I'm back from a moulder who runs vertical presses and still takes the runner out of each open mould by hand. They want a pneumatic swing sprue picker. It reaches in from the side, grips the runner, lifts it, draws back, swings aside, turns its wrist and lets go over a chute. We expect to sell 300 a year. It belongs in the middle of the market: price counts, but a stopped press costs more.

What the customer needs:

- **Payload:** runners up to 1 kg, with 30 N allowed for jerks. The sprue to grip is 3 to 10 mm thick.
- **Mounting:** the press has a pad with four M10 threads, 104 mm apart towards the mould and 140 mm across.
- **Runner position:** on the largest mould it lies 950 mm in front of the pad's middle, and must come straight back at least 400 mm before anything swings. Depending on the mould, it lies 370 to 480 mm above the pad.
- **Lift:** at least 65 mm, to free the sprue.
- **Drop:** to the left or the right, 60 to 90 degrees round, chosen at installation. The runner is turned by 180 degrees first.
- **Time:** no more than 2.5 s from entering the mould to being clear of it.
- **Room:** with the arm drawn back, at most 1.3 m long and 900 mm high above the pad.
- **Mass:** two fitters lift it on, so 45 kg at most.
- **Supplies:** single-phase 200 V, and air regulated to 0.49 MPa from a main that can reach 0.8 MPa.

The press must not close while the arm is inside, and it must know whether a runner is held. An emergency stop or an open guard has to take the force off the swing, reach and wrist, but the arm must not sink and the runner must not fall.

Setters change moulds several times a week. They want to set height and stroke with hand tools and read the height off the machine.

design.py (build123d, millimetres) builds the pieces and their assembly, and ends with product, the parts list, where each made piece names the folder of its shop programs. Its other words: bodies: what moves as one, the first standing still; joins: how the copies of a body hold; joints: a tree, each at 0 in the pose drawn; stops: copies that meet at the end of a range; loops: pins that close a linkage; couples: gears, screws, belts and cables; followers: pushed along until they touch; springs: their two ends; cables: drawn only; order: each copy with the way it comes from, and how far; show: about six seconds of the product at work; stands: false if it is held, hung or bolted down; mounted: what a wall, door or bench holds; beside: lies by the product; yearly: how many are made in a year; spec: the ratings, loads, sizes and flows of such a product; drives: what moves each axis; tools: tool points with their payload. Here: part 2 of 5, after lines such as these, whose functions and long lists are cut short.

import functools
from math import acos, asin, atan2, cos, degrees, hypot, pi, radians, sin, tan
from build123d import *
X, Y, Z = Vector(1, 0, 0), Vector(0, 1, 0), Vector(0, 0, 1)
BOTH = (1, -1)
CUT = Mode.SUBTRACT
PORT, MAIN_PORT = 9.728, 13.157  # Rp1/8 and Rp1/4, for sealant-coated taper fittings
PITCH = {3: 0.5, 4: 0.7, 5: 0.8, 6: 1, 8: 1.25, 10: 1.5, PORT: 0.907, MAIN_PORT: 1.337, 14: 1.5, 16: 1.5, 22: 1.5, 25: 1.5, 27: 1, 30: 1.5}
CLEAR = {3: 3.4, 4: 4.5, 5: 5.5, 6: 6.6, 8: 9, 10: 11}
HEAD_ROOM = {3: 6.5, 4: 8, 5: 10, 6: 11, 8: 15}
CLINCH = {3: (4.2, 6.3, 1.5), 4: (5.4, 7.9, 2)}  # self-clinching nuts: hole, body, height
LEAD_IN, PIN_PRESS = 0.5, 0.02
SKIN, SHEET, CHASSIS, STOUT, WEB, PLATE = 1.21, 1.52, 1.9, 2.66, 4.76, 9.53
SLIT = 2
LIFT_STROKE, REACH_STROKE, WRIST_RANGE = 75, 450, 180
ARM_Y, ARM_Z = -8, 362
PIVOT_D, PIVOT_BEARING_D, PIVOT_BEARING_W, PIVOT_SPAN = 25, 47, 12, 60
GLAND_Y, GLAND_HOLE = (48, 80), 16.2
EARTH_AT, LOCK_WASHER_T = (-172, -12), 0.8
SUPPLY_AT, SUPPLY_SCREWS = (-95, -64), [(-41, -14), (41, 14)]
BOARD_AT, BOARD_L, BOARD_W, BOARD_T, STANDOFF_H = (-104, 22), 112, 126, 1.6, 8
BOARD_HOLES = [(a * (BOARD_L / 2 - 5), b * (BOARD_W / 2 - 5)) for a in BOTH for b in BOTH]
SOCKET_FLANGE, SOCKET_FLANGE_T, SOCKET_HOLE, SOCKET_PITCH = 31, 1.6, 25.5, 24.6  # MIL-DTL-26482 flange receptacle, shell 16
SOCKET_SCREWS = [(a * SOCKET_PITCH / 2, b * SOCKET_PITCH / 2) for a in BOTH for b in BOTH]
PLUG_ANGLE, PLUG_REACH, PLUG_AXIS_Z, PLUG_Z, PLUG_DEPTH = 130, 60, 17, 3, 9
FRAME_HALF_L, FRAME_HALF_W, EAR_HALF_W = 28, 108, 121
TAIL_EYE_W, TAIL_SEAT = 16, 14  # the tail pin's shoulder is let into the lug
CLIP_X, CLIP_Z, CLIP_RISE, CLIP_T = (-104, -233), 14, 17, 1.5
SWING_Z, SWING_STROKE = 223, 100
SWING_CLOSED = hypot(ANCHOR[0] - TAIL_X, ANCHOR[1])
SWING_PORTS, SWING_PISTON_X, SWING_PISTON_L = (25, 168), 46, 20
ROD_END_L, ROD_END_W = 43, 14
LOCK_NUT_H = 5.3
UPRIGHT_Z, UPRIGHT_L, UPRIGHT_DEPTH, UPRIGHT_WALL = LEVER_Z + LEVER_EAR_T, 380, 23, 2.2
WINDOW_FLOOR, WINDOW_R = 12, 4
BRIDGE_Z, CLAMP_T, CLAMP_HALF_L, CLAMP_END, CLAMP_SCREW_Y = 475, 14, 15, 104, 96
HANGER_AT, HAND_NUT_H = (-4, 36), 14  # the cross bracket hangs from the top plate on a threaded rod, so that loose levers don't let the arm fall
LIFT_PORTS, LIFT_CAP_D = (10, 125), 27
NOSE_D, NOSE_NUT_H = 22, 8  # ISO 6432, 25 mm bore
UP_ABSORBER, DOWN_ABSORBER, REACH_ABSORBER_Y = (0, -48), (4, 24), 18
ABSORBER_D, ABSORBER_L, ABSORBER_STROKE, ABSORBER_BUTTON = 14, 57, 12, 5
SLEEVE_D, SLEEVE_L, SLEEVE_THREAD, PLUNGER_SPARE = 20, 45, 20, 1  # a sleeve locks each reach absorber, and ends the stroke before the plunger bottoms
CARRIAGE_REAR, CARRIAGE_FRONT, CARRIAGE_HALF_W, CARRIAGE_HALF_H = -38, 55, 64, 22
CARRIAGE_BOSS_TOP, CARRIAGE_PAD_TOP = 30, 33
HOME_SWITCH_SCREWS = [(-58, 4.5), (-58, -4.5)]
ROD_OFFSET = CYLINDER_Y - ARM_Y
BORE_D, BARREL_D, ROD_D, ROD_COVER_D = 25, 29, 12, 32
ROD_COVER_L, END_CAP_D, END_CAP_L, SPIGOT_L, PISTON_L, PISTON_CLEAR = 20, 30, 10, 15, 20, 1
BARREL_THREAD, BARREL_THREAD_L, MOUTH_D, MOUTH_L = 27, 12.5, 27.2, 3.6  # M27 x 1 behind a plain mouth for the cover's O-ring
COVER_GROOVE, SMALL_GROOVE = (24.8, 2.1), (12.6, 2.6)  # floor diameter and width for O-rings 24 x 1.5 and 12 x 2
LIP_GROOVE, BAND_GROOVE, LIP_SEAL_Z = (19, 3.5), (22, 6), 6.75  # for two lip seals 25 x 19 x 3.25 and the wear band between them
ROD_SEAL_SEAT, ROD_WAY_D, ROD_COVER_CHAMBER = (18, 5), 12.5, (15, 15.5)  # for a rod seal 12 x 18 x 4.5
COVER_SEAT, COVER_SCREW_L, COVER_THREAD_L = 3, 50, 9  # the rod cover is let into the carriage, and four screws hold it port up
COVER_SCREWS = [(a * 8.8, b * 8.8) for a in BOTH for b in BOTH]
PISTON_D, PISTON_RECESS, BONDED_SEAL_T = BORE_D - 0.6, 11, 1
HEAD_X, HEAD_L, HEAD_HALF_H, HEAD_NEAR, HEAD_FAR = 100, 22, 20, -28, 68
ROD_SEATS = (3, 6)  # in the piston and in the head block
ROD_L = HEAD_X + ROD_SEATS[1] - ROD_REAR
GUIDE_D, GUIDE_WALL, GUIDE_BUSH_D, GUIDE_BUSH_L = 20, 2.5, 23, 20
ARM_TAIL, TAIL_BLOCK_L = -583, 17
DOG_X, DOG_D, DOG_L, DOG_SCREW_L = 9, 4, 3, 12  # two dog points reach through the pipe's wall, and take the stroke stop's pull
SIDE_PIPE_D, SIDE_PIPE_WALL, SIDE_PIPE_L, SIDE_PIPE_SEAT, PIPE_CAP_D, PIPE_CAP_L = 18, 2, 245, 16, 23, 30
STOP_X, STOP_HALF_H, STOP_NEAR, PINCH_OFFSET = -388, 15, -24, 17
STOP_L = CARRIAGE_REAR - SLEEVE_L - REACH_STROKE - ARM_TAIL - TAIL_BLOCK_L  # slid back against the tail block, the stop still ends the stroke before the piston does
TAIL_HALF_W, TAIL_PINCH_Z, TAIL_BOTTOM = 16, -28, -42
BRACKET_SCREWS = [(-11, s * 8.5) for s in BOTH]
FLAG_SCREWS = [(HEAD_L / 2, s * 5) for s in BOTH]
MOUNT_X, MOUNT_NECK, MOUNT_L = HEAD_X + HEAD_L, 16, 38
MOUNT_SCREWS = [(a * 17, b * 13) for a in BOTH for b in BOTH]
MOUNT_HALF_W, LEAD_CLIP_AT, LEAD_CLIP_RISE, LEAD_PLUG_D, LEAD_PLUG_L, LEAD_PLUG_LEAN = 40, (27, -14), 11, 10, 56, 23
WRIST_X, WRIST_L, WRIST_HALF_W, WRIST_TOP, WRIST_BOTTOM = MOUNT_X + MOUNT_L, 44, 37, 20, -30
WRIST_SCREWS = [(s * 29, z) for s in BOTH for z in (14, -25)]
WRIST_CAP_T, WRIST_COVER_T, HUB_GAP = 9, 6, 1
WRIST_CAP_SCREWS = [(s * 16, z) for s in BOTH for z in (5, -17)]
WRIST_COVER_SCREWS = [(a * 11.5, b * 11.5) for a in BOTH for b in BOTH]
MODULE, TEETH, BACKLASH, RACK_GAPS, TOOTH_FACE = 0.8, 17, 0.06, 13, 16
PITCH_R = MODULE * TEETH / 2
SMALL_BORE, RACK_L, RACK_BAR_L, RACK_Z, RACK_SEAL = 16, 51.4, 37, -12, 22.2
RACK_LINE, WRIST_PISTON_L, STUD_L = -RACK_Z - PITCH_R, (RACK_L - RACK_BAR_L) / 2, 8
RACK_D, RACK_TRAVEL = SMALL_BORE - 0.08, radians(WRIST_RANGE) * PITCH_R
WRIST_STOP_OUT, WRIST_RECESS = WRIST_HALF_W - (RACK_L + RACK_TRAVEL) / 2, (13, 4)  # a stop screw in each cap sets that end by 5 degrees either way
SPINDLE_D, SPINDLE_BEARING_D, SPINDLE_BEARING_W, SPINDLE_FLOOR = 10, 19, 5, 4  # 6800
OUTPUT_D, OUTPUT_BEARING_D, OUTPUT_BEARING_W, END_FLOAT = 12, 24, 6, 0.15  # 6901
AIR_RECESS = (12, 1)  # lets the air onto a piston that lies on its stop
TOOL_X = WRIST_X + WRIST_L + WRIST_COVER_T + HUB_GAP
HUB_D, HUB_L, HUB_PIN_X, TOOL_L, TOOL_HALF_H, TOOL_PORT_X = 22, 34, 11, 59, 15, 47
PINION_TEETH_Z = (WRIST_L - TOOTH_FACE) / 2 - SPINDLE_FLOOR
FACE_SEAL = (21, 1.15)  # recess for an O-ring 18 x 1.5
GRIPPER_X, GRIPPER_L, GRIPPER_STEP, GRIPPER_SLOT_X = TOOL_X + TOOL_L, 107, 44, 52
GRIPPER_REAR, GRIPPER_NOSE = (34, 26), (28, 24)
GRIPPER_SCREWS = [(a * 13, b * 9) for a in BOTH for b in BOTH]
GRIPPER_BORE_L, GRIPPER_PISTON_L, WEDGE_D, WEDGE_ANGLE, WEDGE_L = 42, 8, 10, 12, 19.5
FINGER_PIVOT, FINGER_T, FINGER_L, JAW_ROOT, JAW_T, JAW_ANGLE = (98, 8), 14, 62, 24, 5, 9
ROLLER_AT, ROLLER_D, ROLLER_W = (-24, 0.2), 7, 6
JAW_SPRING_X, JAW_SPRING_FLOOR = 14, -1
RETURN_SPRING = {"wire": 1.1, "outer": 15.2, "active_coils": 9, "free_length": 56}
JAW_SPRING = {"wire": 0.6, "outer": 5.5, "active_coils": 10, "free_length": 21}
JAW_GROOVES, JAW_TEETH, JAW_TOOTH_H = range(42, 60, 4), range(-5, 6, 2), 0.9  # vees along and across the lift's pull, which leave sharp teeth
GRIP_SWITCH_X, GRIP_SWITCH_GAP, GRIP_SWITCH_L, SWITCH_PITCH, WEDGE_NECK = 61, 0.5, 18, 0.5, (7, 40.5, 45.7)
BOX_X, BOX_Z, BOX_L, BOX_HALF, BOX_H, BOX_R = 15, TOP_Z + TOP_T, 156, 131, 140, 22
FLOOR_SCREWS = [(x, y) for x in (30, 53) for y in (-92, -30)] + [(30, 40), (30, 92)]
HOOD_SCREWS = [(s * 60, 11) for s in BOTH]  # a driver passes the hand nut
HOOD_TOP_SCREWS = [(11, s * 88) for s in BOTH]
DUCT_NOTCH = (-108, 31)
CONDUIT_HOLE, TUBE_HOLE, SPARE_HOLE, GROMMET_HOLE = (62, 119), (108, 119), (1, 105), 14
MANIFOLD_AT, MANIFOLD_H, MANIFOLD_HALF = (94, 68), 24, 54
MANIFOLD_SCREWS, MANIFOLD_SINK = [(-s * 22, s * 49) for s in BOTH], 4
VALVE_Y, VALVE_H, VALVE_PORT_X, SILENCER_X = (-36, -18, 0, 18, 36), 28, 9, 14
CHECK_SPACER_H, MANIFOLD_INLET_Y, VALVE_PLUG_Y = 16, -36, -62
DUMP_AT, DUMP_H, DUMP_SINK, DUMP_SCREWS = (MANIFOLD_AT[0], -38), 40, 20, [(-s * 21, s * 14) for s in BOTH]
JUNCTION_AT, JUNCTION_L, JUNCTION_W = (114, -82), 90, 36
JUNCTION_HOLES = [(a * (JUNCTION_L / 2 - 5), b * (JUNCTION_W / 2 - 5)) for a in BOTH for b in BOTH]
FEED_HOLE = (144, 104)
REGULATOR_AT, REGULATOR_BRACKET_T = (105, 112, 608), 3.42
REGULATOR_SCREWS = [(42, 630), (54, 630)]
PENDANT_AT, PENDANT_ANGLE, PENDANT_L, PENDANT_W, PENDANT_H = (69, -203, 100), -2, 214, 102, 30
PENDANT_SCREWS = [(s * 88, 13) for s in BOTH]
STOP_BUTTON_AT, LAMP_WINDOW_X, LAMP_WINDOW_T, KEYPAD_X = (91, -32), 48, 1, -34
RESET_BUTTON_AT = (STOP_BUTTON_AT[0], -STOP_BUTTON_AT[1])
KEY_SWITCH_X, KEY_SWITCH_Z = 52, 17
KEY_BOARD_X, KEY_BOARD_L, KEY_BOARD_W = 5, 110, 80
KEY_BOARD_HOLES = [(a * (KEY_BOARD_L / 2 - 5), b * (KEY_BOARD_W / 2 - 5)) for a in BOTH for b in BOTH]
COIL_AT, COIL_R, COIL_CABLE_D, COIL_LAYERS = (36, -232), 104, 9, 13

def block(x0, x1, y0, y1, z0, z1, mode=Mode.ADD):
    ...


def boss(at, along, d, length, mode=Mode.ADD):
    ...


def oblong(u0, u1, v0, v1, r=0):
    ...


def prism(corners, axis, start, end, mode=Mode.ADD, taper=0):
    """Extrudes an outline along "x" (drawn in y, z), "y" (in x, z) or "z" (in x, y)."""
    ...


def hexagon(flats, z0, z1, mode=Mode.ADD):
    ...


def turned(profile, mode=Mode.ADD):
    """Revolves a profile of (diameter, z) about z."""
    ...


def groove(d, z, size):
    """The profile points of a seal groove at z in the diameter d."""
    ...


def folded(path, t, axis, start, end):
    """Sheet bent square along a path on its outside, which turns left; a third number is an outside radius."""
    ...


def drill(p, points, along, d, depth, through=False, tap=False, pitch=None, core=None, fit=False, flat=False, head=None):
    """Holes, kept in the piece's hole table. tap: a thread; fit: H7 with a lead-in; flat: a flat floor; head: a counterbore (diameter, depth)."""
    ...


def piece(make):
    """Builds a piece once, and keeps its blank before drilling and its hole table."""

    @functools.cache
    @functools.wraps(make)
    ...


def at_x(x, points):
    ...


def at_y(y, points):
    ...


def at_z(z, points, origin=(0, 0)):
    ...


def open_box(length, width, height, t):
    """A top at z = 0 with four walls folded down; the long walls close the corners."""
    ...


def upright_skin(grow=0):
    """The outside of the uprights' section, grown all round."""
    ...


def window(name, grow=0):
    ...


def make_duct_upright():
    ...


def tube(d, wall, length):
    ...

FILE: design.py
def spigot():
    """The end of a cover that screws into the barrel."""
    nose, d, (floor, width), tip = BORE_D - 0.2, BARREL_THREAD, COVER_GROOVE, 0.5 - BARREL_THREAD_L
    return [(nose - 1, -SPIGOT_L), (nose, LEAD_IN - SPIGOT_L), (nose, tip), (d - 1.4, tip), (d, tip + 0.7), (d, -MOUTH_L), (floor, -MOUTH_L), (floor, width - MOUTH_L),
            (d, width - MOUTH_L), (d, 0)]


@piece
def make_rod_cover():
    d, face, (seal_d, seal_l) = ROD_COVER_D - 0.04, ROD_COVER_L + COVER_SEAT, ROD_SEAL_SEAT
    with BuildPart() as p:
        turned([(ROD_COVER_CHAMBER[0], -SPIGOT_L), *spigot(), (d - 2, 0), (d, 1), (d, face - LEAD_IN), (d - 1, face), (seal_d + 1, face), (seal_d, face - LEAD_IN), (seal_d, face - seal_l),
                (ROD_WAY_D, face - seal_l), (ROD_WAY_D, ROD_COVER_CHAMBER[1]), ROD_COVER_CHAMBER])
        drill(p, [(ROD_COVER_D / 2, 0, ROD_COVER_L / 2)], -X, PORT, 7, tap=True, core=14)
        drill(p, at_z(face, COVER_SCREWS), -Z, 4, COVER_THREAD_L + 2, tap=True)
    return p


@piece
def make_end_cap():
    d = END_CAP_D
    with BuildPart() as p:
        turned([(0, -SPIGOT_L), *spigot(), (d, 0), (d, END_CAP_L - 1), (d - 2, END_CAP_L), (0, END_CAP_L)])
        drill(p, [(0, 0, END_CAP_L)], -Z, PORT, 8, tap=True, core=END_CAP_L + SPIGOT_L + 0.5)
        drill(p, [(0, s * 10.5, END_CAP_L) for s in BOTH], -Z, 4, 4)  # for a pin spanner
    return p


@piece
def make_piston():
    d, seat = PISTON_D, PISTON_L - ROD_SEATS[0]
    with BuildPart() as p:
        grooves = [point for s, size in ((-1, LIP_GROOVE), (0, BAND_GROOVE), (1, LIP_GROOVE)) for point in groove(d, PISTON_L / 2 + s * LIP_SEAL_Z, size)]
        turned([(HEAD_ROOM[6], 0), (d - 1, 0), (d, LEAD_IN), *grooves, (d, PISTON_L - LEAD_IN), (d - 1, PISTON_L),
                (ROD_D + 0.05, PISTON_L), (ROD_D + 0.05, seat), (CLEAR[6], seat), (CLEAR[6], PISTON_RECESS), (HEAD_ROOM[6], PISTON_RECESS)])
    return p


@piece
def make_piston_rod():
    with BuildPart() as p:
        boss((0, 0, 0), Z, ROD_D, ROD_L)
        chamfer(p.edges().filter_by(GeomType.CIRCLE), 1)
        for z, way in ((0, Z), (ROD_L, -Z)):
            drill(p, [(0, 0, z)], way, 6, 12, tap=True)
    return p


@piece
def make_pipe_cap():
    floor = PIPE_CAP_L - SIDE_PIPE_SEAT
    with BuildPart() as p:
        turned([(0, 0), (PIPE_CAP_D - 2, 0), (PIPE_CAP_D, 1), (PIPE_CAP_D, PIPE_CAP_L), (SIDE_PIPE_D + 0.1, PIPE_CAP_L), (SIDE_PIPE_D + 0.1, floor), (0, floor)])
        drill(p, [(0, 0, 0)], Z, PORT, 8, tap=True, core=floor + 1)
    return p


@piece
def make_head_block():
    with BuildPart() as p:
        prism(oblong(HEAD_NEAR, HEAD_FAR, -HEAD_HALF_H, HEAD_HALF_H, 3), "x", 0, HEAD_L)
        drill(p, [(0, 0, 0)], X, GUIDE_D + 0.02, HEAD_L, through=True, fit=True)
        drill(p, [(0, ROD_OFFSET, 0)], X, CLEAR[6], HEAD_L, through=True, head=(ROD_D + 0.2, ROD_SEATS[1]))
        drill(p, at_x(0, MOUNT_SCREWS), X, CLEAR[4], HEAD_L, through=True, head=(HEAD_ROOM[4], 5))
        for s in BOTH:
            drill(p, [(DOG_X, 0, s * HEAD_HALF_H)], Z * -s, 6, 12, tap=True)
        drill(p, at_y(HEAD_NEAR, FLAG_SCREWS), Y, 3, 8, tap=True)
    return p


@piece
def make_flag():
    with BuildPart() as p:
        prism(oblong(CARRIAGE_FRONT + 3 - HEAD_X, HEAD_L - 4, -10, 10, 2), "z", 0, STOUT)
        for at in at_z(0, FLAG_SCREWS):
            boss(at, Z, CLEAR[3], STOUT, CUT)
    return p


@piece
def make_tail_block():
    with BuildPart() as p:
        prism(oblong(-TAIL_HALF_W, TAIL_HALF_W, TAIL_BOTTOM, TAIL_HALF_W, 2), "x", 0, TAIL_BLOCK_L)
        drill(p, [(TAIL_BLOCK_L, 0, 0)], -X, GUIDE_D + 0.02, TAIL_BLOCK_L, through=True, fit=True)
        drill(p, [(0, -u, v) for u, v in BRACKET_SCREWS], X, 3, 8, tap=True)
        drill(p, [(TAIL_BLOCK_L / 2, -TAIL_HALF_W, TAIL_PINCH_Z)], Y, 5, 2 * TAIL_HALF_W, through=True, tap=True, head=(CLEAR[5], TAIL_HALF_W))
        block(0, TAIL_BLOCK_L, -SLIT / 2, SLIT / 2, TAIL_BOTTOM, 0, CUT)
    return p


@piece
def make_stroke_stop():
    h, lug = STOP_HALF_H, REACH_ABSORBER_Y - ARM_Y + SLEEVE_D / 2
    with BuildPart() as p:
        prism([(STOP_NEAR, -h, 2), (14, -h, 4), (lug, -10, 3), (lug, 10, 3), (14, h, 4), (STOP_NEAR, h, 2)], "x", 0, STOP_L)
        drill(p, [(STOP_L, 0, 0)], -X, GUIDE_D + 0.03, STOP_L, through=True, fit=True)
        drill(p, [(STOP_L / 2, -PINCH_OFFSET, h)], -Z, 5, 2 * h, through=True, tap=True, head=(CLEAR[5], h))
        block(0, STOP_L, STOP_NEAR, 0, -SLIT / 2, SLIT / 2, CUT)
    return p


# Wrist
@piece
def make_wrist_mount():
    with BuildPart() as p:
        prism(oblong(-MOUNT_HALF_W, MOUNT_HALF_W, WRIST_BOTTOM, WRIST_TOP, 2), "x", MOUNT_NECK, MOUNT_L)
        prism(oblong(-23, 23, -19, 19, 3), "x", 0, MOUNT_NECK)
        prism(oblong(-9, 9, WRIST_BOTTOM - 10, 9, 7), "x", 0, MOUNT_L - 5, CUT)  # way out for the tubes
        drill(p, at_x(0, MOUNT_SCREWS), X, 4, 10, tap=True)
        drill(p, at_x(MOUNT_L, WRIST_SCREWS), -X, 4, 13, tap=True)
        drill(p, at_y(-MOUNT_HALF_W, [LEAD_CLIP_AT]), Y, 3, 8, tap=True)
    return p


@piece
def make_wrist_body():
    middle, step = WRIST_L / 2, WRIST_L - OUTPUT_BEARING_W
    with BuildPart() as p:
        prism(oblong(-WRIST_HALF_W, WRIST_HALF_W, WRIST_BOTTOM, WRIST_TOP), "x", 0, WRIST_L)
        drill(p, [(WRIST_L, 0, 0)], -X, 15, WRIST_L, through=True)
        drill(p, [(WRIST_L, 0, 0)], -X, OUTPUT_BEARING_D, OUTPUT_BEARING_W, fit=True)
        drill(p, [(step, 0, 0)], -X, SPINDLE_BEARING_D, step - SPINDLE_FLOOR, fit=True)
        drill(p, at_x(WRIST_L, WRIST_SCREWS), -X, CLEAR[4], WRIST_L, through=True, head=(7.5, 4.5))
        drill(p, at_x(WRIST_L, WRIST_COVER_SCREWS), -X, 3, 8, tap=True)
        for s in BOTH:
            drill(p, [(middle, s * WRIST_HALF_W, RACK_Z)], Y * -s, *FACE_SEAL, flat=True)
            drill(p, [(middle + x, s * WRIST_HALF_W, z) for x, z in WRIST_CAP_SCREWS], Y * -s, 3, 9, tap=True)
        drill(p, [(middle, WRIST_HALF_W - FACE_SEAL[1], RACK_Z)], -Y, SMALL_BORE, 2 * WRIST_HALF_W - FACE_SEAL[1], through=True, fit=True)
    return p


@piece
def make_wrist_cap():
    with BuildPart() as p:
        prism(oblong(-WRIST_L / 2, WRIST_L / 2, WRIST_BOTTOM, WRIST_TOP, 2), "z", 0, WRIST_CAP_T)
        drill(p, at_z(WRIST_CAP_T, WRIST_CAP_SCREWS), -Z, CLEAR[3], WRIST_CAP_T, through=True, head=(HEAD_ROOM[3], 4))
        drill(p, [(0, RACK_Z, WRIST_CAP_T)], -Z, 6, WRIST_CAP_T, through=True, tap=True)
        drill(p, [(0, RACK_Z, 0)], Z, *WRIST_RECESS, flat=True)
        drill(p, [(0, WRIST_BOTTOM, WRIST_CAP_T / 2)], Y, 5, 6, tap=True, core=13.5)
    return p


@piece
def make_wrist_cover():
    with BuildPart() as p:
        prism(oblong(-17, 17, -17, 17, 5), "z", 0, WRIST_COVER_T)
        drill(p, [(0, 0, WRIST_COVER_T)], -Z, 18, WRIST_COVER_T, through=True)
        drill(p, at_z(WRIST_COVER_T, WRIST_COVER_SCREWS), -Z, CLEAR[3], WRIST_COVER_T, through=True, head=(HEAD_ROOM[3], 2))
    return p


@piece
def make_rack_piston():
    """The rack, with one of its pistons. It and the other go in from opposite sides, so that no seal crosses the pinion's bore."""
    d, end, bar = RACK_D, RACK_L / 2, RACK_BAR_L / 2
    flank, gap = tan(radians(20)), pi * MODULE / 4 + BACKLASH / 2
    with BuildPart() as p:
        turned([(0, -bar), (d - 1, -bar), (d, LEAD_IN - bar), *groove(d, RACK_SEAL, SMALL_GROOVE), (d, end - LEAD_IN), (d - 1, end), (0, end)])
        block(-d, d, RACK_LINE + MODULE, d, -bar, bar, CUT)
        drill(p, [(0, 0, -bar)], Z, 5, STUD_L + 1.5, tap=True)
        for k in range(RACK_GAPS):
            z = (k - RACK_GAPS // 2) * pi * MODULE
            prism([(RACK_LINE + h, z + s * (gap + h * flank)) for s, h in ((1, -1.25 * MODULE), (1, 1.1 * MODULE), (-1, 1.1 * MODULE), (-1, -1.25 * MODULE))], "x", -d, d, CUT)
    return p


@piece
def make_wrist_piston():
    d, face, tip = SMALL_BORE - 0.2, WRIST_PISTON_L, WRIST_PISTON_L + STUD_L
    with BuildPart() as p:
        turned([(0, 0), (d - 1, 0), (d, LEAD_IN), *groove(d, RACK_L / 2 - RACK_SEAL, SMALL_GROOVE), (d, face - LEAD_IN), (d - 1, face), (3.8, face), (3.8, face + 2), (5, face + 2),
                (5, tip - 0.6), (3.8, tip), (0, tip)])
        drill(p, [(0, s * 4.5, 0) for s in BOTH], Z, 2, 2.5)  # for a pin spanner
    return p


def tooth_gap():
    """The gap between two involute teeth of the pinion, about the x axis."""
    base, root, tip = PITCH_R * cos(radians(20)), PITCH_R - 1.25 * MODULE, PITCH_R + MODULE + 0.1
    involute = lambda r: tan(acos(base / r)) - acos(base / r)
    half = lambda r: (pi * MODULE / 2 + BACKLASH) / (2 * PITCH_R) - involute(PITCH_R) + involute(max(r, base))
    point = lambda r, s: (r * cos(half(r)), s * r * sin(half(r)))
    with BuildSketch() as gap:
        with BuildLine():
            for s in BOTH:
                Spline(*[point(base + (tip - base) * k / 4, s) for k in range(5)])
            Polyline(point(base, 1), point(root, 1), point(root, -1), point(base, -1))
            Polyline(point(tip, 1), (tip + 1, 0), point(tip, -1))
        make_face()
    return gap.sketch


@piece
def make_pinion():
    d, w, span, shoulder, tip = SPINDLE_D, SPINDLE_BEARING_W, WRIST_L - SPINDLE_FLOOR, 11.4, 2 * (PITCH_R + MODULE)
    start, pin = PINION_TEETH_Z, TOOL_X + HUB_PIN_X - WRIST_X - SPINDLE_FLOOR
    gap, seat, end = Plane.XY.offset(start) * tooth_gap(), span - OUTPUT_BEARING_W - END_FLOAT, pin + 11
    with BuildPart() as p:
        turned([(0, 0), (d - 1, 0), (d, LEAD_IN), (d, w), (shoulder, w), (shoulder, start), (tip, start), (tip, start + TOOTH_FACE), (shoulder, start + TOOTH_FACE),
                (shoulder, seat - 2), (13.6, seat - 2), (13.6, seat), (OUTPUT_D, seat), (OUTPUT_D, end - LEAD_IN), (OUTPUT_D - 1, end), (0, end)])
        drill(p, [(OUTPUT_D / 2, 0, pin)], -X, 3, OUTPUT_D, through=True)
        extrude([(Rot(0, 0, (k + 0.5) * 360 / TEETH) * gap).face() for k in range(TEETH)], TOOTH_FACE, dir=Z, mode=CUT)
    return p


@piece
def make_tool_block():
    with BuildPart() as p:
        prism(oblong(-18, 18, -TOOL_HALF_H, TOOL_HALF_H, 2), "x", HUB_L, TOOL_L)
        boss((0, 0, 0), X, HUB_D, HUB_L)
        drill(p, [(0, 0, 0)], X, OUTPUT_D + 0.02, 24, fit=True)
        drill(p, [(HUB_PIN_X, HUB_D / 2, 0)], -Y, 3, HUB_D, through=True)
        drill(p, at_x(TOOL_L, GRIPPER_SCREWS), -X, CLEAR[3], TOOL_L - HUB_L, through=True)
        drill(p, [(TOOL_L, 0, 0)], -X, 6, 14, head=AIR_RECESS)  # air to the gripper
        drill(p, [(TOOL_PORT_X, 0, -TOOL_HALF_H)], Z, 5, 6, tap=True, core=TOOL_HALF_H)
    return p


# Gripper
@piece
def make_gripper_body():
    (w, h), (nose_w, nose_h), slot = GRIPPER_REAR, GRIPPER_NOSE, FINGER_T + 0.1
    with BuildPart() as p:
        prism([(0, -h / 2), (GRIPPER_STEP - 6, -h / 2), (GRIPPER_STEP, -nose_h / 2, 7), (GRIPPER_L, -nose_h / 2, 2), (GRIPPER_L, -slot / 2), (GRIPPER_SLOT_X, -slot / 2, 5),
               (GRIPPER_SLOT_X, slot / 2, 5), (GRIPPER_L, slot / 2), (GRIPPER_L, nose_h / 2, 2), (GRIPPER_STEP, nose_h / 2, 7), (GRIPPER_STEP - 6, h / 2), (0, h / 2)], "y", -w / 2, w / 2)
        for s in BOTH:
            block(GRIPPER_STEP - 6, GRIPPER_L, s * nose_w / 2, s * w / 2, -h, h, CUT)
        drill(p, [(0, 0, 0)], X, WEDGE_D + 0.1, GRIPPER_SLOT_X + 4, through=True)
        drill(p, [(0, 0, 0)], X, *FACE_SEAL, flat=True)
        drill(p, [(FACE_SEAL[1], 0, 0)], X, SMALL_BORE, GRIPPER_BORE_L - FACE_SEAL[1], fit=True)
        drill(p, at_x(0, GRIPPER_SCREWS), X, 3, 7, tap=True)
        drill(p, [(FINGER_PIVOT[0], s * FINGER_PIVOT[1], nose_h / 2) for s in BOTH], -Z, 4 - PIN_PRESS, nose_h, through=True, fit=True)
        drill(p, [(GRIP_SWITCH_X, 0, -nose_h / 2)], Z, 5, (nose_h - slot) / 2, through=True, tap=True, pitch=SWITCH_PITCH)
    return p


def roller_centre(angle):
    """Where a roller lies in the gripper body when its jaw stands open by the angle."""
    return Vector(FINGER_PIVOT) + Vector(ROLLER_AT).rotate(Axis.Z, angle)


def wedge_start(angle):
    """Where the cone begins when it touches the rollers."""
    roller, slope = roller_centre(angle), radians(WEDGE_ANGLE)
    return roller.X - (WEDGE_D / 2 - roller.Y + ROLLER_D / 2 / cos(slope)) / tan(slope)


WEDGE_X = round(wedge_start(JAW_ANGLE) - 0.05, 1)
GRIP_STROKE = round(wedge_start(0) - WEDGE_X - 0.05, 1)


@piece
def make_wedge_piston():
    d, start, stop, (neck, rear, front) = SMALL_BORE - 0.1, WEDGE_X, GRIPPER_BORE_L - GRIP_STROKE, WEDGE_NECK
    with BuildPart() as p:
        turned([(0, 0), (d - 1, 0), (d, LEAD_IN), *groove(d, GRIPPER_PISTON_L / 2, SMALL_GROOVE), (d, GRIPPER_PISTON_L), (12.4, GRIPPER_PISTON_L), (12.4, stop), (WEDGE_D, stop),
                *groove(WEDGE_D, (rear + front) / 2, (neck, front - rear)), (WEDGE_D, start), (WEDGE_D - 2 * WEDGE_L * tan(radians(WEDGE_ANGLE)), start + WEDGE_L), (0, start + WEDGE_L)])
    return p


@piece
def make_finger():
    (x, y), face, h = ROLLER_AT, -FINGER_PIVOT[1], FINGER_T / 2
    with BuildPart() as p:
        prism([(x - 3.2, y - 3.2, 3), (-12, y - 3.2, 8), (-5, -5, 4), (JAW_ROOT, -5, 8), (34, face, 3), (FINGER_L, face), (FINGER_L, face + JAW_T, 2), (36, face + JAW_T, 8),
               (18, 4.4, 8), (x - 3.2, y + 3.2, 3)], "z", -h, h)
        block(x - 4, x + 4, -6, 6, -ROLLER_W / 2 - 0.1, ROLLER_W / 2 + 0.1, CUT)
        boss((x + 4, -6, 0), Y, ROLLER_W + 0.2, 12, CUT)
        drill(p, [(0, 0, h)], -Z, 4.03, FINGER_T, through=True, fit=True)
        drill(p, [(x, y, h)], -Z, 3 - PIN_PRESS, FINGER_T, through=True, fit=True)
        drill(p, [(JAW_SPRING_X, -5, 0)], Y, 7, JAW_SPRING_FLOOR + 5, flat=True)
        vee = [(-JAW_TOOTH_H - 1, face - 1), (JAW_TOOTH_H + 1, face - 1), (0, face + JAW_TOOTH_H)]
        for at in JAW_GROOVES:
            prism([(at + u, v) for u, v in vee], "z", -h, h, CUT)
        for at in JAW_TEETH:
            prism([(v, at + u) for u, v in vee], "x", JAW_ROOT, FINGER_L, CUT)
    return p


def jaw_spring_seat():
    """The middle of the jaw spring's end, in the gripper body."""
    seat = Vector(FINGER_PIVOT) + Vector(JAW_SPRING_X, JAW_SPRING_FLOOR).rotate(Axis.Z, JAW_ANGLE)
    return Vector(seat.X, round(seat.Y - JAW_SPRING["outer"] / 2 * tan(radians(JAW_ANGLE)), 2))


@piece
def make_return_spring():
    return tube(RETURN_SPRING["outer"], RETURN_SPRING["wire"], GRIPPER_BORE_L - GRIPPER_PISTON_L)


@piece
def make_jaw_spring():
    return tube(JAW_SPRING["outer"], JAW_SPRING["wire"], 2 * jaw_spring_seat().Y)


# Valve box
@piece
def make_valve_floor():
    rear, front = BOX_X + SKIN, BOX_X + BOX_L - SKIN
    with BuildPart() as p:
        folded([(rear, 20), (rear, 0), (front, 0), (front, 20)], STOUT, "y", -FRAME_HALF_W + 4, BOX_HALF - 3)
        for at in at_z(0, FLOOR_SCREWS):
            boss(at, Z, CLEAR[5], STOUT, CUT)
        boss((*FEED_HOLE, 0), Z, GROMMET_HOLE, STOUT, CUT)
        drill(p, at_z(0, MANIFOLD_SCREWS, MANIFOLD_AT) + at_z(0, DUMP_SCREWS, DUMP_AT), Z, CLINCH[4][0], STOUT, through=True)
        drill(p, at_z(0, JUNCTION_HOLES, JUNCTION_AT), Z, 4.2, STOUT, through=True)
        for x, way in ((rear, X), (front, -X)):
            drill(p, at_x(x, HOOD_SCREWS), way, CLINCH[4][0], STOUT, through=True)
    return p


def duct_notch(grow=0):
    side, top = DUCT_NOTCH
    return oblong(-BOX_HALF - 10, side + grow, -10, top + grow, 4 + grow)


@piece
def make_back_panel():
    """Carries the conduit and the tubes, and stays when the hood is lifted off."""
    half, top = BOX_HALF - SKIN - 0.3, BOX_H - SKIN
    with BuildPart() as p:
        folded([(20, top), (0, top), (0, 0)], SKIN, "y", -half, half)
        for at, d in ((CONDUIT_HOLE, GLAND_HOLE), (TUBE_HOLE, GROMMET_HOLE), (SPARE_HOLE, GROMMET_HOLE)):
            boss((0, *at), X, d, SKIN, CUT)
        for opening in (oblong(-36.5, -29.5, 35, 75, 3.4), duct_notch()):
            prism(opening, "x", 0, SKIN, CUT)
        for at in at_x(0, HOOD_SCREWS):
            boss(at, X, CLEAR[4], SKIN, CUT)
        drill(p, at_z(top, HOOD_TOP_SCREWS), -Z, CLINCH[4][0], SKIN, through=True)
    return p


@piece
def make_hood():
    half = BOX_HALF - SKIN
    with BuildPart() as p:
        folded([(BOX_L, 0), (BOX_L, BOX_H, BOX_R), (0, BOX_H)], SKIN, "y", -half, half)
        for at in at_x(BOX_L, HOOD_SCREWS):
            boss(at, -X, CLEAR[4], SKIN, CUT)
        for at in at_z(BOX_H, HOOD_TOP_SCREWS):
            boss(at, -Z, CLEAR[4], SKIN, CUT)
    return p


def hood_side(opening):
    with BuildPart() as p:
        prism([(0, 0), (BOX_L, 0), (BOX_L, BOX_H, BOX_R), (0, BOX_H)], "z", 0, SKIN)
        prism(opening, "z", 0, SKIN, CUT)
    return p


@piece
def make_near_hood_side():
    return hood_side(oblong(16, 80, -5, 12, 3))


@piece
def make_far_hood_side():
    return hood_side(oblong(51, 107, -5, 28, 4))


@piece
def make_regulator_bracket():
    x, y, z = REGULATOR_AT
    wall, t = FRAME_HALF_W - y, REGULATOR_BRACKET_T
    with BuildPart() as p:
        folded([(wall, 30), (wall, 0), (24, 0)], t, "x", 35 - x, -28)
        prism([(-28, 6), (-24, 6, 1.5), (-24, -24, 6), (24, -24, 12), (24, 24, 12), (-28, 24)], "z", 0, t)
        boss((0, 0, 0), Z, 30.5, t, CUT)
        for u, v in REGULATOR_SCREWS:
            boss((u - x, wall, v - z), Y, CLEAR[5], t, CUT)
    return p


# Boards and pendant
def bare_board(length, width, holes):
    with BuildPart() as p:
        with BuildSketch():
            Rectangle(length, width)
            with Locations(*holes):
                Circle(1.6, mode=CUT)
        extrude(amount=BOARD_T)
    return p


@piece
def make_control_board():
    return bare_board(BOARD_L, BOARD_W, BOARD_HOLES)


@piece
def make_junction_board():
    return bare_board(JUNCTION_L, JUNCTION_W, JUNCTION_HOLES)


@piece
def make_key_board():
    return bare_board(KEY_BOARD_L, KEY_BOARD_W, KEY_BOARD_HOLES)


@piece
def make_pendant_case():
    with BuildPart() as p:
        open_box(PENDANT_L, PENDANT_W, PENDANT_H - 0.5, SKIN)
        boss((*STOP_BUTTON_AT, 0), -Z, GLAND_HOLE, SKIN, CUT)
        boss((*RESET_BUTTON_AT, 0), -Z, 12.2, SKIN, CUT)
        prism(oblong(LAMP_WINDOW_X - 9, LAMP_WINDOW_X + 9, -38, 38, 2), "z", -SKIN, 0, CUT)
        prism(oblong(KEYPAD_X - 2, KEYPAD_X + 2, -13, 13, 1.5), "z", -SKIN, 0, CUT)  # for the keypad's tail
        boss((-PENDANT_L / 2, 0, -PENDANT_H / 2), X, GLAND_HOLE, SKIN, CUT)
        boss((KEY_SWITCH_X, -PENDANT_W / 2, KEY_SWITCH_Z - PENDANT_H), Y, 12.2, SKIN, CUT)
        for x, z in PENDANT_SCREWS:
            boss((x, -PENDANT_W / 2, z - PENDANT_H), Y, CLEAR[3], PENDANT_W, CUT)
    return p


@piece
def make_pendant_back():
    a, b = PENDANT_L / 2 - SKIN - 0.5, PENDANT_W / 2 - SKIN
    with BuildPart() as p:
        folded([(-b, 20), (-b, 0), (b, 0), (b, 20)], SHEET, "x", -a, a)
        prism(oblong(KEY_SWITCH_X - 11, KEY_SWITCH_X + 11, KEY_SWITCH_Z - 9, PENDANT_H, 3), "y", -b, SHEET - b, CUT)
        drill(p, at_z(0, KEY_BOARD_HOLES, (KEY_BOARD_X, 0)), Z, 4.2, SHEET, through=True)
        for s in BOTH:
            drill(p, at_y(s * b, PENDANT_SCREWS), Y * -s, CLINCH[3][0], SHEET, through=True)
    return p


@piece
def make_lamp_window():
    with BuildPart() as p:
        prism(oblong(-15, 15, -46, 46, 2), "z", 0, LAMP_WINDOW_T)
    return p


# Standard parts
CAP_HEADS = {3: (5.5, 2.5), 4: (7, 3), 5: (8.5, 4), 6: (10, 5), 8: (13, 6)}  # ISO 4762: head, key
BUTTON_HEADS = {3: (5.7, 2), 4: (7.6, 2.5), 5: (9.5, 3), 8: (14, 5)}  # ISO 7380
FITTINGS = {MAIN_PORT: (9, 14, 14, 12, 24), PORT: (6, 12, 14, 12, 24), 5: (3.5, 8, 9, 8, 17)}  # thread length, hexagon, body, height and reach of the mouth


@piece
def make_screw(standard, d, length):
    tip = min(0.12 * d, 0.6)
    shank = [(0, -length), (d - 2 * tip, -length), (d, tip - length), (d, 0)]
    with BuildPart() as p:
        if standard == "ISO4762":
            (head, key), top = CAP_HEADS[d], d
            turned(shank + [(head, 0), (head, 0.9 * d), (0.9 * head, top), (0, top)])
        elif standard == "ISO7380":
            (head, key), top = BUTTON_HEADS[d], 0.55 * d
            turned(shank + [(head, 0), (head, 0.15 * top), (0.9 * head, 0.45 * top), (1.3 * key, top), (0, top)])
        else:
            key, top = d / 2, 0
            turned(shank + [(0, 0)])
        hexagon(key, top, top - 0.55 * (top or d), CUT)
    return p


@piece
def make_dog_screw():
    shoulder, dog = DOG_L - DOG_SCREW_L, DOG_D - 0.1
    with BuildPart() as p:
        turned([(0, -DOG_SCREW_L), (dog - 0.6, -DOG_SCREW_L), (dog, 0.3 - DOG_SCREW_L), (dog, shoulder), (6, shoulder), (6, 0), (0, 0)])
        hexagon(3, 0, -3.5, CUT)
    return p


@piece
def make_stop_screw():
    with BuildPart() as p:
        turned([(0, 0), (4, 0), (5, LEAD_IN), (5, 3), (6, 3), (6, 18), (0, 18)])
        hexagon(3, 18, 14.5, CUT)
    return p


@piece
def make_nut(d, flats, height):
    corner = flats / cos(pi / 6) + 0.1
    with BuildPart() as p:
        hexagon(flats, 0, height)
        turned([(d, 0), (flats - 0.2, 0), (corner, flats / 16), (corner, height - flats / 16), (flats - 0.2, height), (d, height)], Mode.INTERSECT)
    return p


@piece
def make_lock_nut():
    with BuildPart() as p:
        add(make_nut(8, 13, 4.3))
        turned([(8, 4.3), (12.2, 4.3), (11.4, LOCK_NUT_H), (8, LOCK_NUT_H)])
    return p


@piece
def make_clinch_nut(d):
    hole, body, height = CLINCH[d]
    with BuildPart() as p:
        turned([(d, -0.9), (hole, -0.9), (hole, 0), (body, 0), (body, height), (d, height)])
    return p


@piece
def make_ring(bore, d, height):
    return tube(d, (d - bore) / 2, height)


@piece
def make_dowel(d, length):
    with BuildPart() as p:
        turned([(0, 0), (0.8 * d, 0), (d, d / 10), (d, length - d / 10), (0.8 * d, length), (0, length)])
    return p


@piece
def make_o_ring(bore, cord):
    with BuildPart() as p:
        Torus((bore + cord) / 2, cord / 2)
    return p


@piece
def make_lip_seal(bore, d, height):
    """A U-cup with its heel on z = 0; both lips stand proud of what they seal."""
    middle, lip = (bore + d) / 2, height - 0.3
    with BuildPart() as p:
        turned([(bore + 0.2, 0), (d - 0.2, 0), (d + 0.7, lip), (d - 0.9, height), (middle + 0.6, height / 2), (middle - 0.6, height / 2), (bore + 0.9, height), (bore - 0.7, lip)])
    return p


@piece
def make_guide_bush():
    bore, d = GUIDE_D + 0.08, GUIDE_BUSH_D + 0.05
    with BuildPart() as p:
        turned([(bore, -GUIDE_BUSH_L), (d - 1, -GUIDE_BUSH_L), (d, 1 - GUIDE_BUSH_L), (d, 0), (30, 0), (30, 1.5), (bore + 2, 1.5), (bore, 0.5)])
    return p


@piece
def make_bearing_nut():
    with BuildPart() as p:
        turned([(PIVOT_D, 0), (32, 0), (38, 1.5), (38, 7), (31, 7), (31, 8.2), (PIVOT_D, 8.2)])
        with PolarLocations(19, 4):
            Box(4, 5, 20, mode=CUT)
    return p


@piece
def make_hand_nut():
    with BuildPart() as p:
        turned([(10, 0), (18, 0), (18, 3), (24, 4), (24, HAND_NUT_H - 1), (22, HAND_NUT_H), (10, HAND_NUT_H)])
        with Locations((0, 0, 9)), PolarLocations(12.6, 12):
            Cylinder(1.6, 12, mode=CUT)
    return p

@piece
def make_clamp_lever():
    with BuildPart() as p:
        turned([(0, -28), (5, -28), (6, -27.5), (6, 0), (10, 0), (10, 6), (13, 6), (13, 26), (10, 28), (0, 28)])
        prism([(0, 16), (46, 28, 2), (46, 34, 2), (0, 26)], "y", -4, 4)
    return p


# Air parts
@piece
def make_swing_cylinder():
    with BuildPart() as p:
        for x0, x1, d in ((17, 33, 37), (33, 159, 34), (159, 176, 37), (176, 192, 26)):
            boss((x0, 0, 0), X, d, x1 - x0)
        prism([(-11, -11, 10), (17, -11), (17, 11), (-11, 11, 10)], "z", 0.1 - TAIL_EYE_W / 2, TAIL_EYE_W / 2 - 0.1)
        boss((0, 0, -TAIL_EYE_W / 2), Z, 10.05, TAIL_EYE_W, CUT)
        boss((SWING_PISTON_X - SWING_PISTON_L / 2, 0, 0), X, 32, SWING_STROKE + SWING_PISTON_L, CUT)
        boss((150, 0, 0), X, ROD_D + 0.1, 50, CUT)
        for x, inward in zip(SWING_PORTS, (X, -X)):
            boss((x, 18.5, 0), -Y, PORT, 8, CUT)
            boss((x, 10, 0), inward, 4, 13, CUT)
    return p


@piece
def make_swing_rod():
    shoulder = SWING_CLOSED - ROD_END_L - 9
    with BuildPart() as p:
        boss((SWING_PISTON_X - SWING_PISTON_L / 2, 0, 0), X, 31.9, SWING_PISTON_L)
        boss((SWING_PISTON_X, 0, 0), X, ROD_D, shoulder - SWING_PISTON_X)
        boss((shoulder, 0, 0), X, 10, 25)
    return p


@piece
def make_rod_end():
    with BuildPart() as p:
        turned(oblong(10, 30, -ROD_END_W / 2, ROD_END_W / 2))
        prism([(-30, -7), (-9, -11), (-9, 11), (-30, 7)], "z", -5.5, 5.5)
        boss((-ROD_END_L, 0, 0), X, 19, 24)
        boss((-ROD_END_L, 0, 0), X, 10, 20, CUT)
    return p


@piece
def make_shoulder_screw():
    end = -TAIL_EYE_W - TAIL_SEAT
    with BuildPart() as p:
        turned([(0, end - 13), (7, end - 13), (8, end - 12.5), (8, end), (9.98, end), (9.98, 0), (16, 0), (16, 6.5), (15, 7), (0, 7)])
        hexagon(5, 3, 7, CUT)
    return p


@piece
def make_reed_switch():
    with BuildPart() as p:
        block(15, 24, -4, 4, -11, 11)
        Cylinder(17, 30, mode=CUT)
    return p


@piece
def make_reed_plug():
    with BuildPart() as p:
        boss((22, 0, 11), Z, 6.5, 12)
    return p


@piece
def make_switch_band():
    with BuildPart() as p:
        for grow, mode in ((0.6, Mode.ADD), (0, CUT)):
            Cylinder(17 + grow, 8, mode=mode)
            block(15, 24 + grow, -4 - grow, 4 + grow, -4, 4, mode)
    return p


@piece
def make_lift_cylinder():
    nose, d = -CLAMP_T - NOSE_NUT_H, LIFT_CAP_D
    with BuildPart() as p:
        turned([(10.1, nose), (NOSE_D, nose), (NOSE_D, 0), (d, 0), (d, 22), (26.5, 22), (26.5, 118), (d, 118), (d, 138), (0, 138),
                (0, 40 + LIFT_STROKE), (BORE_D, 40 + LIFT_STROKE), (BORE_D, 20), (10.1, 20)])
        for z, inward in zip(LIFT_PORTS, (Z, -Z)):
            boss((-d / 2, 0, z), X, PORT, 7, CUT)
            boss((-7.5, 0, z), inward, 3, 20, CUT)
    return p


@piece
def make_lift_rod():
    with BuildPart() as p:
        turned([(0, LIFT_ROD_TIP), (10, LIFT_ROD_TIP), (10, 20), (BORE_D - 0.1, 20), (BORE_D - 0.1, 40), (0, 40)])
    return p


LIFT_ROD_TIP = ARM_Z + CARRIAGE_BOSS_TOP - 12 - BRIDGE_Z - CLAMP_T - NOSE_NUT_H


@piece
def make_absorber():
    with BuildPart() as p:
        turned([(0, -ABSORBER_L), (ABSORBER_D, -ABSORBER_L), (ABSORBER_D, 0), (5.1, 0), (5.1, -6), (9.1, -6), (9.1, -12 - ABSORBER_STROKE), (0, -12 - ABSORBER_STROKE)])
    return p


@piece
def make_absorber_end():
    with BuildPart() as p:
        turned([(0, -ABSORBER_L - 10), (10, -ABSORBER_L - 10), (12, -ABSORBER_L - 9), (12, -ABSORBER_L), (0, -ABSORBER_L)])
    return p


@piece
def make_plunger():
    inner = -6 - ABSORBER_STROKE
    with BuildPart() as p:
        turned([(0, inner - 5), (9, inner - 5), (9, inner), (5, inner), (5, 0), (12, 0), (12, ABSORBER_BUTTON - 1), (10, ABSORBER_BUTTON), (0, ABSORBER_BUTTON)])
    return p


@piece
def make_fitting(thread, kind, bore):
    """A push-in fitting: "straight", "elbow", or an elbow with a "throttle"."""
    length, flats, body, height, reach = FITTINGS[thread]
    top = height + body / 2
    with BuildPart() as p:
        boss((0, 0, 0), -Z, thread, length)
        hexagon(flats, 0, height - body / 2)
        boss((0, 0, height - body / 2), Z, body - 2.5 * (kind == "straight"), body)
        if kind == "straight":
            boss((0, 0, height), Z, bore, body, CUT)
        else:
            boss((0, 0, height), X, body - 1.5, reach)
            boss((0, 0, height), X, bore, reach, CUT)
        if kind == "throttle":
            boss((0, 0, top), Z, body / 3, body / 2)
            boss((0, 0, top + body / 2), Z, 0.65 * body, body / 4)
        boss((0, 0, -length), Z, bore / 1.5, length + height, CUT)
    return p


@piece
def make_line_throttle():
    with BuildPart() as p:
        turned([(6, -22), (13, -22), (13, -8), (15, -8), (15, 8), (13, 8), (13, 22), (6, 22)])
        boss((5, 0, 0), X, 10, 9)
        boss((14, 0, 0), X, 7, 6)
    return p


@piece
def make_manifold():
    with BuildPart() as p:
        block(-28, 28, -MANIFOLD_HALF, MANIFOLD_HALF, 0, MANIFOLD_H)
        for at in at_z(0, MANIFOLD_SCREWS):
            boss(at, Z, CLEAR[4], MANIFOLD_H, CUT)
            boss(Vector(at) + Z * MANIFOLD_H, -Z, 7.5, MANIFOLD_SINK, CUT)
        for s in BOTH:
            boss((s * SILENCER_X, MANIFOLD_HALF, MANIFOLD_H / 2), -Y, PORT, 100, CUT)
        boss((-28, MANIFOLD_INLET_Y, MANIFOLD_H / 2), X, PORT, 8, CUT)
        block(-24, 24, VALVE_PLUG_Y - 8, -MANIFOLD_HALF, 0, MANIFOLD_H)
    return p


@piece
def make_valve_plug():
    with BuildPart() as p:
        prism([(-20, 0), (20, 0), (20, 30, 3), (-4, 30, 6), (-20, 14, 3)], "y", -7, 7)  # D-sub, 15-pole, angled
    return p


@piece
def make_check_spacer():
    with BuildPart() as p:
        block(-40, 40, -7.5, 7.5, 0, CHECK_SPACER_H)
    return p


@piece
def make_dump_valve():
    """At rest: the inlet is shut, and the outlet is open to the exhaust."""
    z = MANIFOLD_H / 2
    with BuildPart() as p:
        block(-28, 28, -20, 20, 0, DUMP_H)
        prism(oblong(-24, 0, -9, 9, 2), "z", DUMP_H, DUMP_H + 28)
        for at in at_z(0, DUMP_SCREWS):
            boss(at, Z, CLEAR[4], DUMP_H, CUT)
            boss(Vector(at) + Z * DUMP_H, -Z, 7.5, DUMP_SINK, CUT)
        for s in BOTH:
            boss((s * 28, 0, z), X * -s, PORT, 8, CUT)
        boss((SILENCER_X, 0, DUMP_H), -Z, PORT, 9, CUT)
        boss((SILENCER_X, 0, DUMP_H), -Z, 6, DUMP_H - z + 3, CUT)
        boss((-28, 0, z), X, 5, 28 + SILENCER_X, CUT)
    return p


@piece
def make_valve(ports, bore):
    with BuildPart() as p:
        block(-28, 28, -7.5, 7.5, 0, VALVE_H)
        for s in BOTH:
            prism(oblong(s * 27, s * 58, 4, VALVE_H + 4, 2), "y", -7.5, 7.5)
        for s in (-1, 1)[:ports]:
            boss((s * VALVE_PORT_X, 0, VALVE_H), Z, bore + 6, 10)
            boss((s * VALVE_PORT_X, 0, VALVE_H), Z, bore, 10, CUT)
    return p


@piece
def make_silencer():
    with BuildPart() as p:
        turned([(6, -7), (PORT, -7), (PORT, 0), (17, 0), (17, 36), (14, 38), (0, 38), (0, 30), (6, 30)])
    return p


@piece
def make_regulator():
    with BuildPart() as p:
        prism(oblong(-25, 25, -25, 25, 8), "z", -48, -12)
        turned([(0, -120), (8, -120), (8, -111), (36, -111), (42, -107), (44, -58), (49, -58), (49, -48), (44, -48), (44, -12), (40, 0), (30, 0), (30, 10), (28, 10), (27, 31), (24, 33), (0, 33)])
        for s in BOTH:
            boss((s * 25, 0, -28), X * -s, MAIN_PORT, 12, CUT)
        boss((-25, 0, -28), X, 6, 50, CUT)
        with Locations((0, 0, -84)), PolarLocations(22, 6):
            Box(4, 6, 34, mode=CUT)
        with Locations((0, 0, 24)), PolarLocations(14.4, 12):
            Cylinder(1.5, 24, mode=CUT)
    return p


@piece
def make_gauge():
    with BuildPart() as p:
        turned([(0, 0), (30, 0), (30, 10), (27, 10), (27, 9), (0, 9)])
    return p


@piece
def make_nipple():
    with BuildPart() as p:
        hexagon(17, 0, 9)
        turned([(0, -10), (MAIN_PORT, -10), (MAIN_PORT, 0), (13, 0), (13, 20), (10, 21), (10, 24), (13, 25), (13, 28), (10, 30), (10, 42), (0, 42)])  # 1/4 inch coupler plug
        boss((0, 0, -10), Z, 6, 52, CUT)
    return p


# Electric parts
@piece
def make_gland(bore):
    with BuildPart() as p:
        hexagon(20, 0, 4)
        turned([(0, -9), (16, -9), (16, 5.5), (22, 5.5), (22, GLAND_L - 5), (19, GLAND_L), (0, GLAND_L)])
        boss((0, 0, -9), Z, min(bore, 12.5), 20, CUT)
        boss((0, 0, 8), Z, bore, GLAND_L, CUT)
    return p


GLAND_L, CONDUIT_D = 30, 15


@piece
def make_grommet(t):
    with BuildPart() as p:
        turned([(9, -t - 1.5), (GROMMET_HOLE, -t - 1.5), (17, -t), (GROMMET_HOLE, -t), (GROMMET_HOLE, 0), (18, 0), (17, 1), (9, 1)])
    return p


@piece
def make_edging(name):
    with BuildPart() as p:
        prism(window(name, 3), "y", WINDOW_FLOOR, UPRIGHT_DEPTH + 3)
        prism(window(name, -1), "y", 0, UPRIGHT_DEPTH + 3, CUT)
        prism(upright_skin(1), "z", 0, UPRIGHT_L, Mode.INTERSECT)
        prism(upright_skin(-UPRIGHT_WALL - 1), "z", 0, UPRIGHT_L, CUT)
        add(make_duct_upright(), mode=CUT)
    return p


@piece
def make_notch_edging():
    with BuildPart() as p:
        prism(duct_notch(3), "x", -1, SKIN + 1)
        prism(duct_notch(-1), "x", -1, SKIN + 1, CUT)
        block(-1, SKIN + 1, 2 - BOX_HALF, 0, 0.5, BOX_H, Mode.INTERSECT)
        add(make_back_panel(), mode=CUT)
    return p


@piece
def make_pipe_bush():
    bore = GUIDE_D - 2 * GUIDE_WALL
    with BuildPart() as p:
        turned([(12.5, -10), (bore - 1, -10), (bore + 0.08, -7), (bore - 0.6, -7), (bore + 0.08, -4), (bore - 0.2, -4), (bore - 0.2, 0), (17.5, 0), (17.5, 1.5), (12.5, 1.5, 1.2)])
    return p


@piece
def make_clip(bore, rise, width, screw, slit=0):
    """A P-clip whose ring lies along x. Round a hard part its two tabs stay apart by the slit, so that the screw draws the ring tight."""
    t, half = CLIP_T, width / 2
    with BuildPart() as p:
        boss((-half, rise, clip_height(bore)), X, bore + 2 * t, width)
        block(-half, half, -half, rise - bore / 4, 0, 2 * t + slit)
        if slit:
            block(-half, half, -half, rise, 0, t)
            block(-half, half, -half, rise, t, t + slit, CUT)
        boss((-half, rise, clip_height(bore)), X, bore, width, CUT)
        boss((0, 0, 0), Z, CLEAR[screw], 2 * t + slit, CUT)
    return p


def clip_height(bore):
    return bore / 2 + 1.75


@piece
def make_lead_plug():
    with BuildPart() as p:
        half = [(LEAD_PLUG_D, 0), (LEAD_PLUG_D, LEAD_PLUG_L / 2 - 10), (5, LEAD_PLUG_L / 2), (0, LEAD_PLUG_L / 2)]
        turned([(d, -z) for d, z in half[:0:-1]] + half[1:])
    return p


@piece
def make_rocker():
    with BuildPart() as p:
        block(-9.5, 9.5, -6.35, 6.35, -11, 0)
        block(-10.5, 10.5, -7.5, 7.5, 0, 2)
        prism([(-8, 2), (8, 2), (8, 5), (0, 3), (-8, 2.5)], "y", -5, 5)
        for s in BOTH:
            for pole in BOTH:
                block(s * 3.1, s * 3.9, pole, pole * 5.8, -17, -11)
            prism([(s * 9.5, -CHASSIS), (s * 10.1, -CHASSIS), (s * 9.5, -8)], "y", -3, 3)
    return p


@piece
def make_fuse_holder():
    with BuildPart() as p:
        turned([(0, -32), (10, -32), (10, -12), (12, -12), (12, 0), (16, 0), (16, 3), (13, 3), (12, 10), (0, 10)])
    return p


@piece
def make_inner_fuse():
    with BuildPart() as p:
        prism(oblong(-6, 6, -16, 16, 2), "z", 0, 16)
        boss((0, 0, 0), Z, CLEAR[3], 3, CUT)
        boss((0, 0, 3), Z, HEAD_ROOM[3], 13, CUT)
    return p


@piece
def make_ring_lug():
    with BuildPart() as p:
        turned(oblong(4.3, 8, 0, LOCK_WASHER_T))
        block(-1.5, 1.5, 3, 8, 0, LOCK_WASHER_T)
        boss((0, 7, 1.7), Y, 3.6, 5)
        boss((0, 8, 1.7), Y, 2, 4, CUT)
    return p


@piece
def make_supply():
    with BuildPart() as p:
        block(-45.5, 45.5, -19.7, 19.7, 0, 4.2)
        block(-35, 35, -19.7, 19.7, 0, 28.5)
        block(-44, 44, -8, 8, 0, 17)
        for at in at_z(0, SUPPLY_SCREWS):
            boss(at, Z, CLEAR[3], 5, CUT)
    return p


@piece
def make_socket():
    half = SOCKET_FLANGE / 2
    with BuildPart() as p:
        prism(oblong(-half, half, -half, half, 2), "z", 0, SOCKET_FLANGE_T)
        boss((0, 0, -12), Z, 25, 12 + PLUG_Z + PLUG_DEPTH)
        for at in at_z(0, SOCKET_SCREWS):
            boss(at, Z, 3.2, SOCKET_FLANGE_T, CUT)
    return p


@piece
def make_plug():
    with BuildPart() as p:
        turned([(25, 1), (36, 1), (36, 11), (29, 11), (29, 25), (24, 28), (0, 28), (0, PLUG_DEPTH), (25, PLUG_DEPTH)])
        boss((6, 0, PLUG_AXIS_Z), X, 15, 14)
        boss((19, 0, PLUG_AXIS_Z), X, 22, 13)
        with Locations((0, 0, 5)), PolarLocations(18.5, 16, 11):
            Cylinder(1.5, 9, mode=CUT)
    return p


@piece
def make_plug_elbow():
    with BuildPart() as p:
        boss((32, 0, PLUG_AXIS_Z), X, 24, PLUG_REACH - 45)
        with BuildSketch(Plane.YZ.offset(PLUG_REACH - 13)):
            with Locations((0, PLUG_AXIS_Z)):
                Circle(10)
        revolve(axis=Axis((PLUG_REACH - 13, 0, PLUG_AXIS_Z - 13), Y), revolution_arc=90)
        boss((PLUG_REACH, 0, PLUG_AXIS_Z - 13), -Z, 22, 14)
        boss((PLUG_REACH, 0, PLUG_AXIS_Z - 15), -Z, CONDUIT_D, 14, CUT)
    return p


@piece
def make_home_switch():
    with BuildPart() as p:
        block(-66, ARM_Y + HEAD_NEAR - STOUT - 2, -8.5, 8.5, 0, 18)
        for at in at_z(0, HOME_SWITCH_SCREWS):
            boss(at, Z, CLEAR[3], 18, CUT)
    return p


@piece
def make_home_plug():
    with BuildPart() as p:
        boss((-66, 0, 9), -X, LEAD_PLUG_D, 17)
        boss((-77, 0, 9), -Y, LEAD_PLUG_D - 1, 18)
    return p


@piece
def make_grip_switch():
    with BuildPart() as p:
        boss((0, 0, 0), Z, 5, GRIP_SWITCH_L)
    return p


@piece
def make_reset_button():
    with BuildPart() as p:
        turned([(0, -20), (10, -20), (10, -10), (12, -10), (12, 0), (14, 0), (13, 1.5), (9, 1.5), (9, 3.5, 1), (0, 3.5)])
    return p


@piece
def make_stop_button():
    with BuildPart() as p:
        turned([(0, -22), (15, -22), (15, -10), (16, -10), (16, 0), (22, 0), (22, 3), (15, 3), (15, 8), (29, 8), (29, 17, 4), (0, 18)])
    return p


@piece
def make_key_switch():
    with BuildPart() as p:
        turned([(0, -15), (9, -15), (9, -8), (12, -8), (12, 0), (17, 0), (15, 1.5), (0, 1.5)])
        with Locations(Pos(0, 0, 1) * Rot(0, 0, 55)):
            Box(9, 1.5, 6, mode=CUT)
    return p


@piece
def make_keypad():
    with BuildPart() as p:
        prism(oblong(-65, 65, -46, 46, 3), "z", 0, 0.7)
        with BuildSketch(Plane.XY.offset(0.7)):
            with Locations((17, 0)), GridLocations(18, 21, 5, 4):
                RectangleRounded(13, 16, 2)
        extrude(amount=0.6)
    return p


@piece
def make_cable_coil():
    r = COIL_CABLE_D / 2
    rise = (PENDANT_AT[2] - 2 * r) / (COIL_LAYERS - 1)
    with BuildPart() as p:
        with BuildSketch(Plane.XZ):
            with Locations(*[(COIL_R + k * 0.8 + 2.5 * (k % 2), PENDANT_AT[2] - r - k * rise) for k in range(COIL_LAYERS)]):
                Circle(r)
        revolve(axis=Axis.Z)
    return p


def thread(male, d, start, end, pitch=None):
    point = lambda v: list(v) if hasattr(v, "__iter__") else [0, 0, v]
    return {"male": male, "d": d, "pitch": pitch or PITCH[d], "from": point(start), "to": point(end)}


def unit(name, finish, grams, *threads, **more):
    return {"bought": name, "finish": finish, "grams": grams, **({"threads": list(threads)} if threads else {}), **more}


def fitting(name, size, kind, bore, grams):
    return (make_fitting, size, kind, bore), unit(f"{name}, for {bore} mm air tube", "black plastic", grams, thread(True, size, 0, -FITTINGS[size][0]))


SWING_UNIT = "air cylinder 32 x 100, stainless barrel, magnet piston, 20 mm air cushions for 2.2 J, tail eye"
LIFT_UNIT = "air cylinder 25 x 75, stainless barrel"
ABSORBER_UNIT = "shock absorber M14x1.5, 12 mm stroke, spring return"
VALVE_UNIT = "plug-in valve manifold, 5 stations, 5/2 double solenoid valves 24 V 1 W, two pilot check spacers"
REGULATOR_UNIT = "filter regulator 1/4 inch 0.8 MPa with gauge and coupler plug"
PLUG_UNIT = "circular connector MIL-DTL-26482 shell 16, 26-pole, flange socket and angled plug"
REED_UNIT = "cylinder reed switch 24 V with plug-in lead"
HOME_UNIT = "inductive proximity switch 24 V 200 mA, 17 x 18 x 25, range 5 mm, with M8 plug"
WRAP_D, WRAP_L = 17.5, CLIP_X[0] - CLIP_X[1] + 16
BLACK, GREY, BLACKENED, BRIGHT = "black plastic", "#9a9ca0 plastic", "blackened steel", "stainless steel"
BOUGHT = {
    "Pivot inner ring": ((make_ring, PIVOT_D, 32, PIVOT_BEARING_W), {"bought": "BEARING 6005"}),
    "Pivot outer ring": ((make_ring, 32.4, PIVOT_BEARING_D, PIVOT_BEARING_W), {"bought": "BEARING 6005"}),
    "Wrist inner ring": ((make_ring, SPINDLE_D, 12.9, SPINDLE_BEARING_W), {"bought": "BEARING 6800"}),
    "Wrist outer ring": ((make_ring, 13.3, SPINDLE_BEARING_D, SPINDLE_BEARING_W), {"bought": "BEARING 6800"}),
    "Output inner ring": ((make_ring, OUTPUT_D, 15.8, OUTPUT_BEARING_W), {"bought": "BEARING 6901"}),
    "Output outer ring": ((make_ring, 16.2, OUTPUT_BEARING_D, OUTPUT_BEARING_W), {"bought": "BEARING 6901"}),
    "Bearing nut": ((make_bearing_nut,), unit("bearing nut M25x1.5 with a locking friction ring", "steel", 28, thread(False, PIVOT_D, 0, 8.2))),
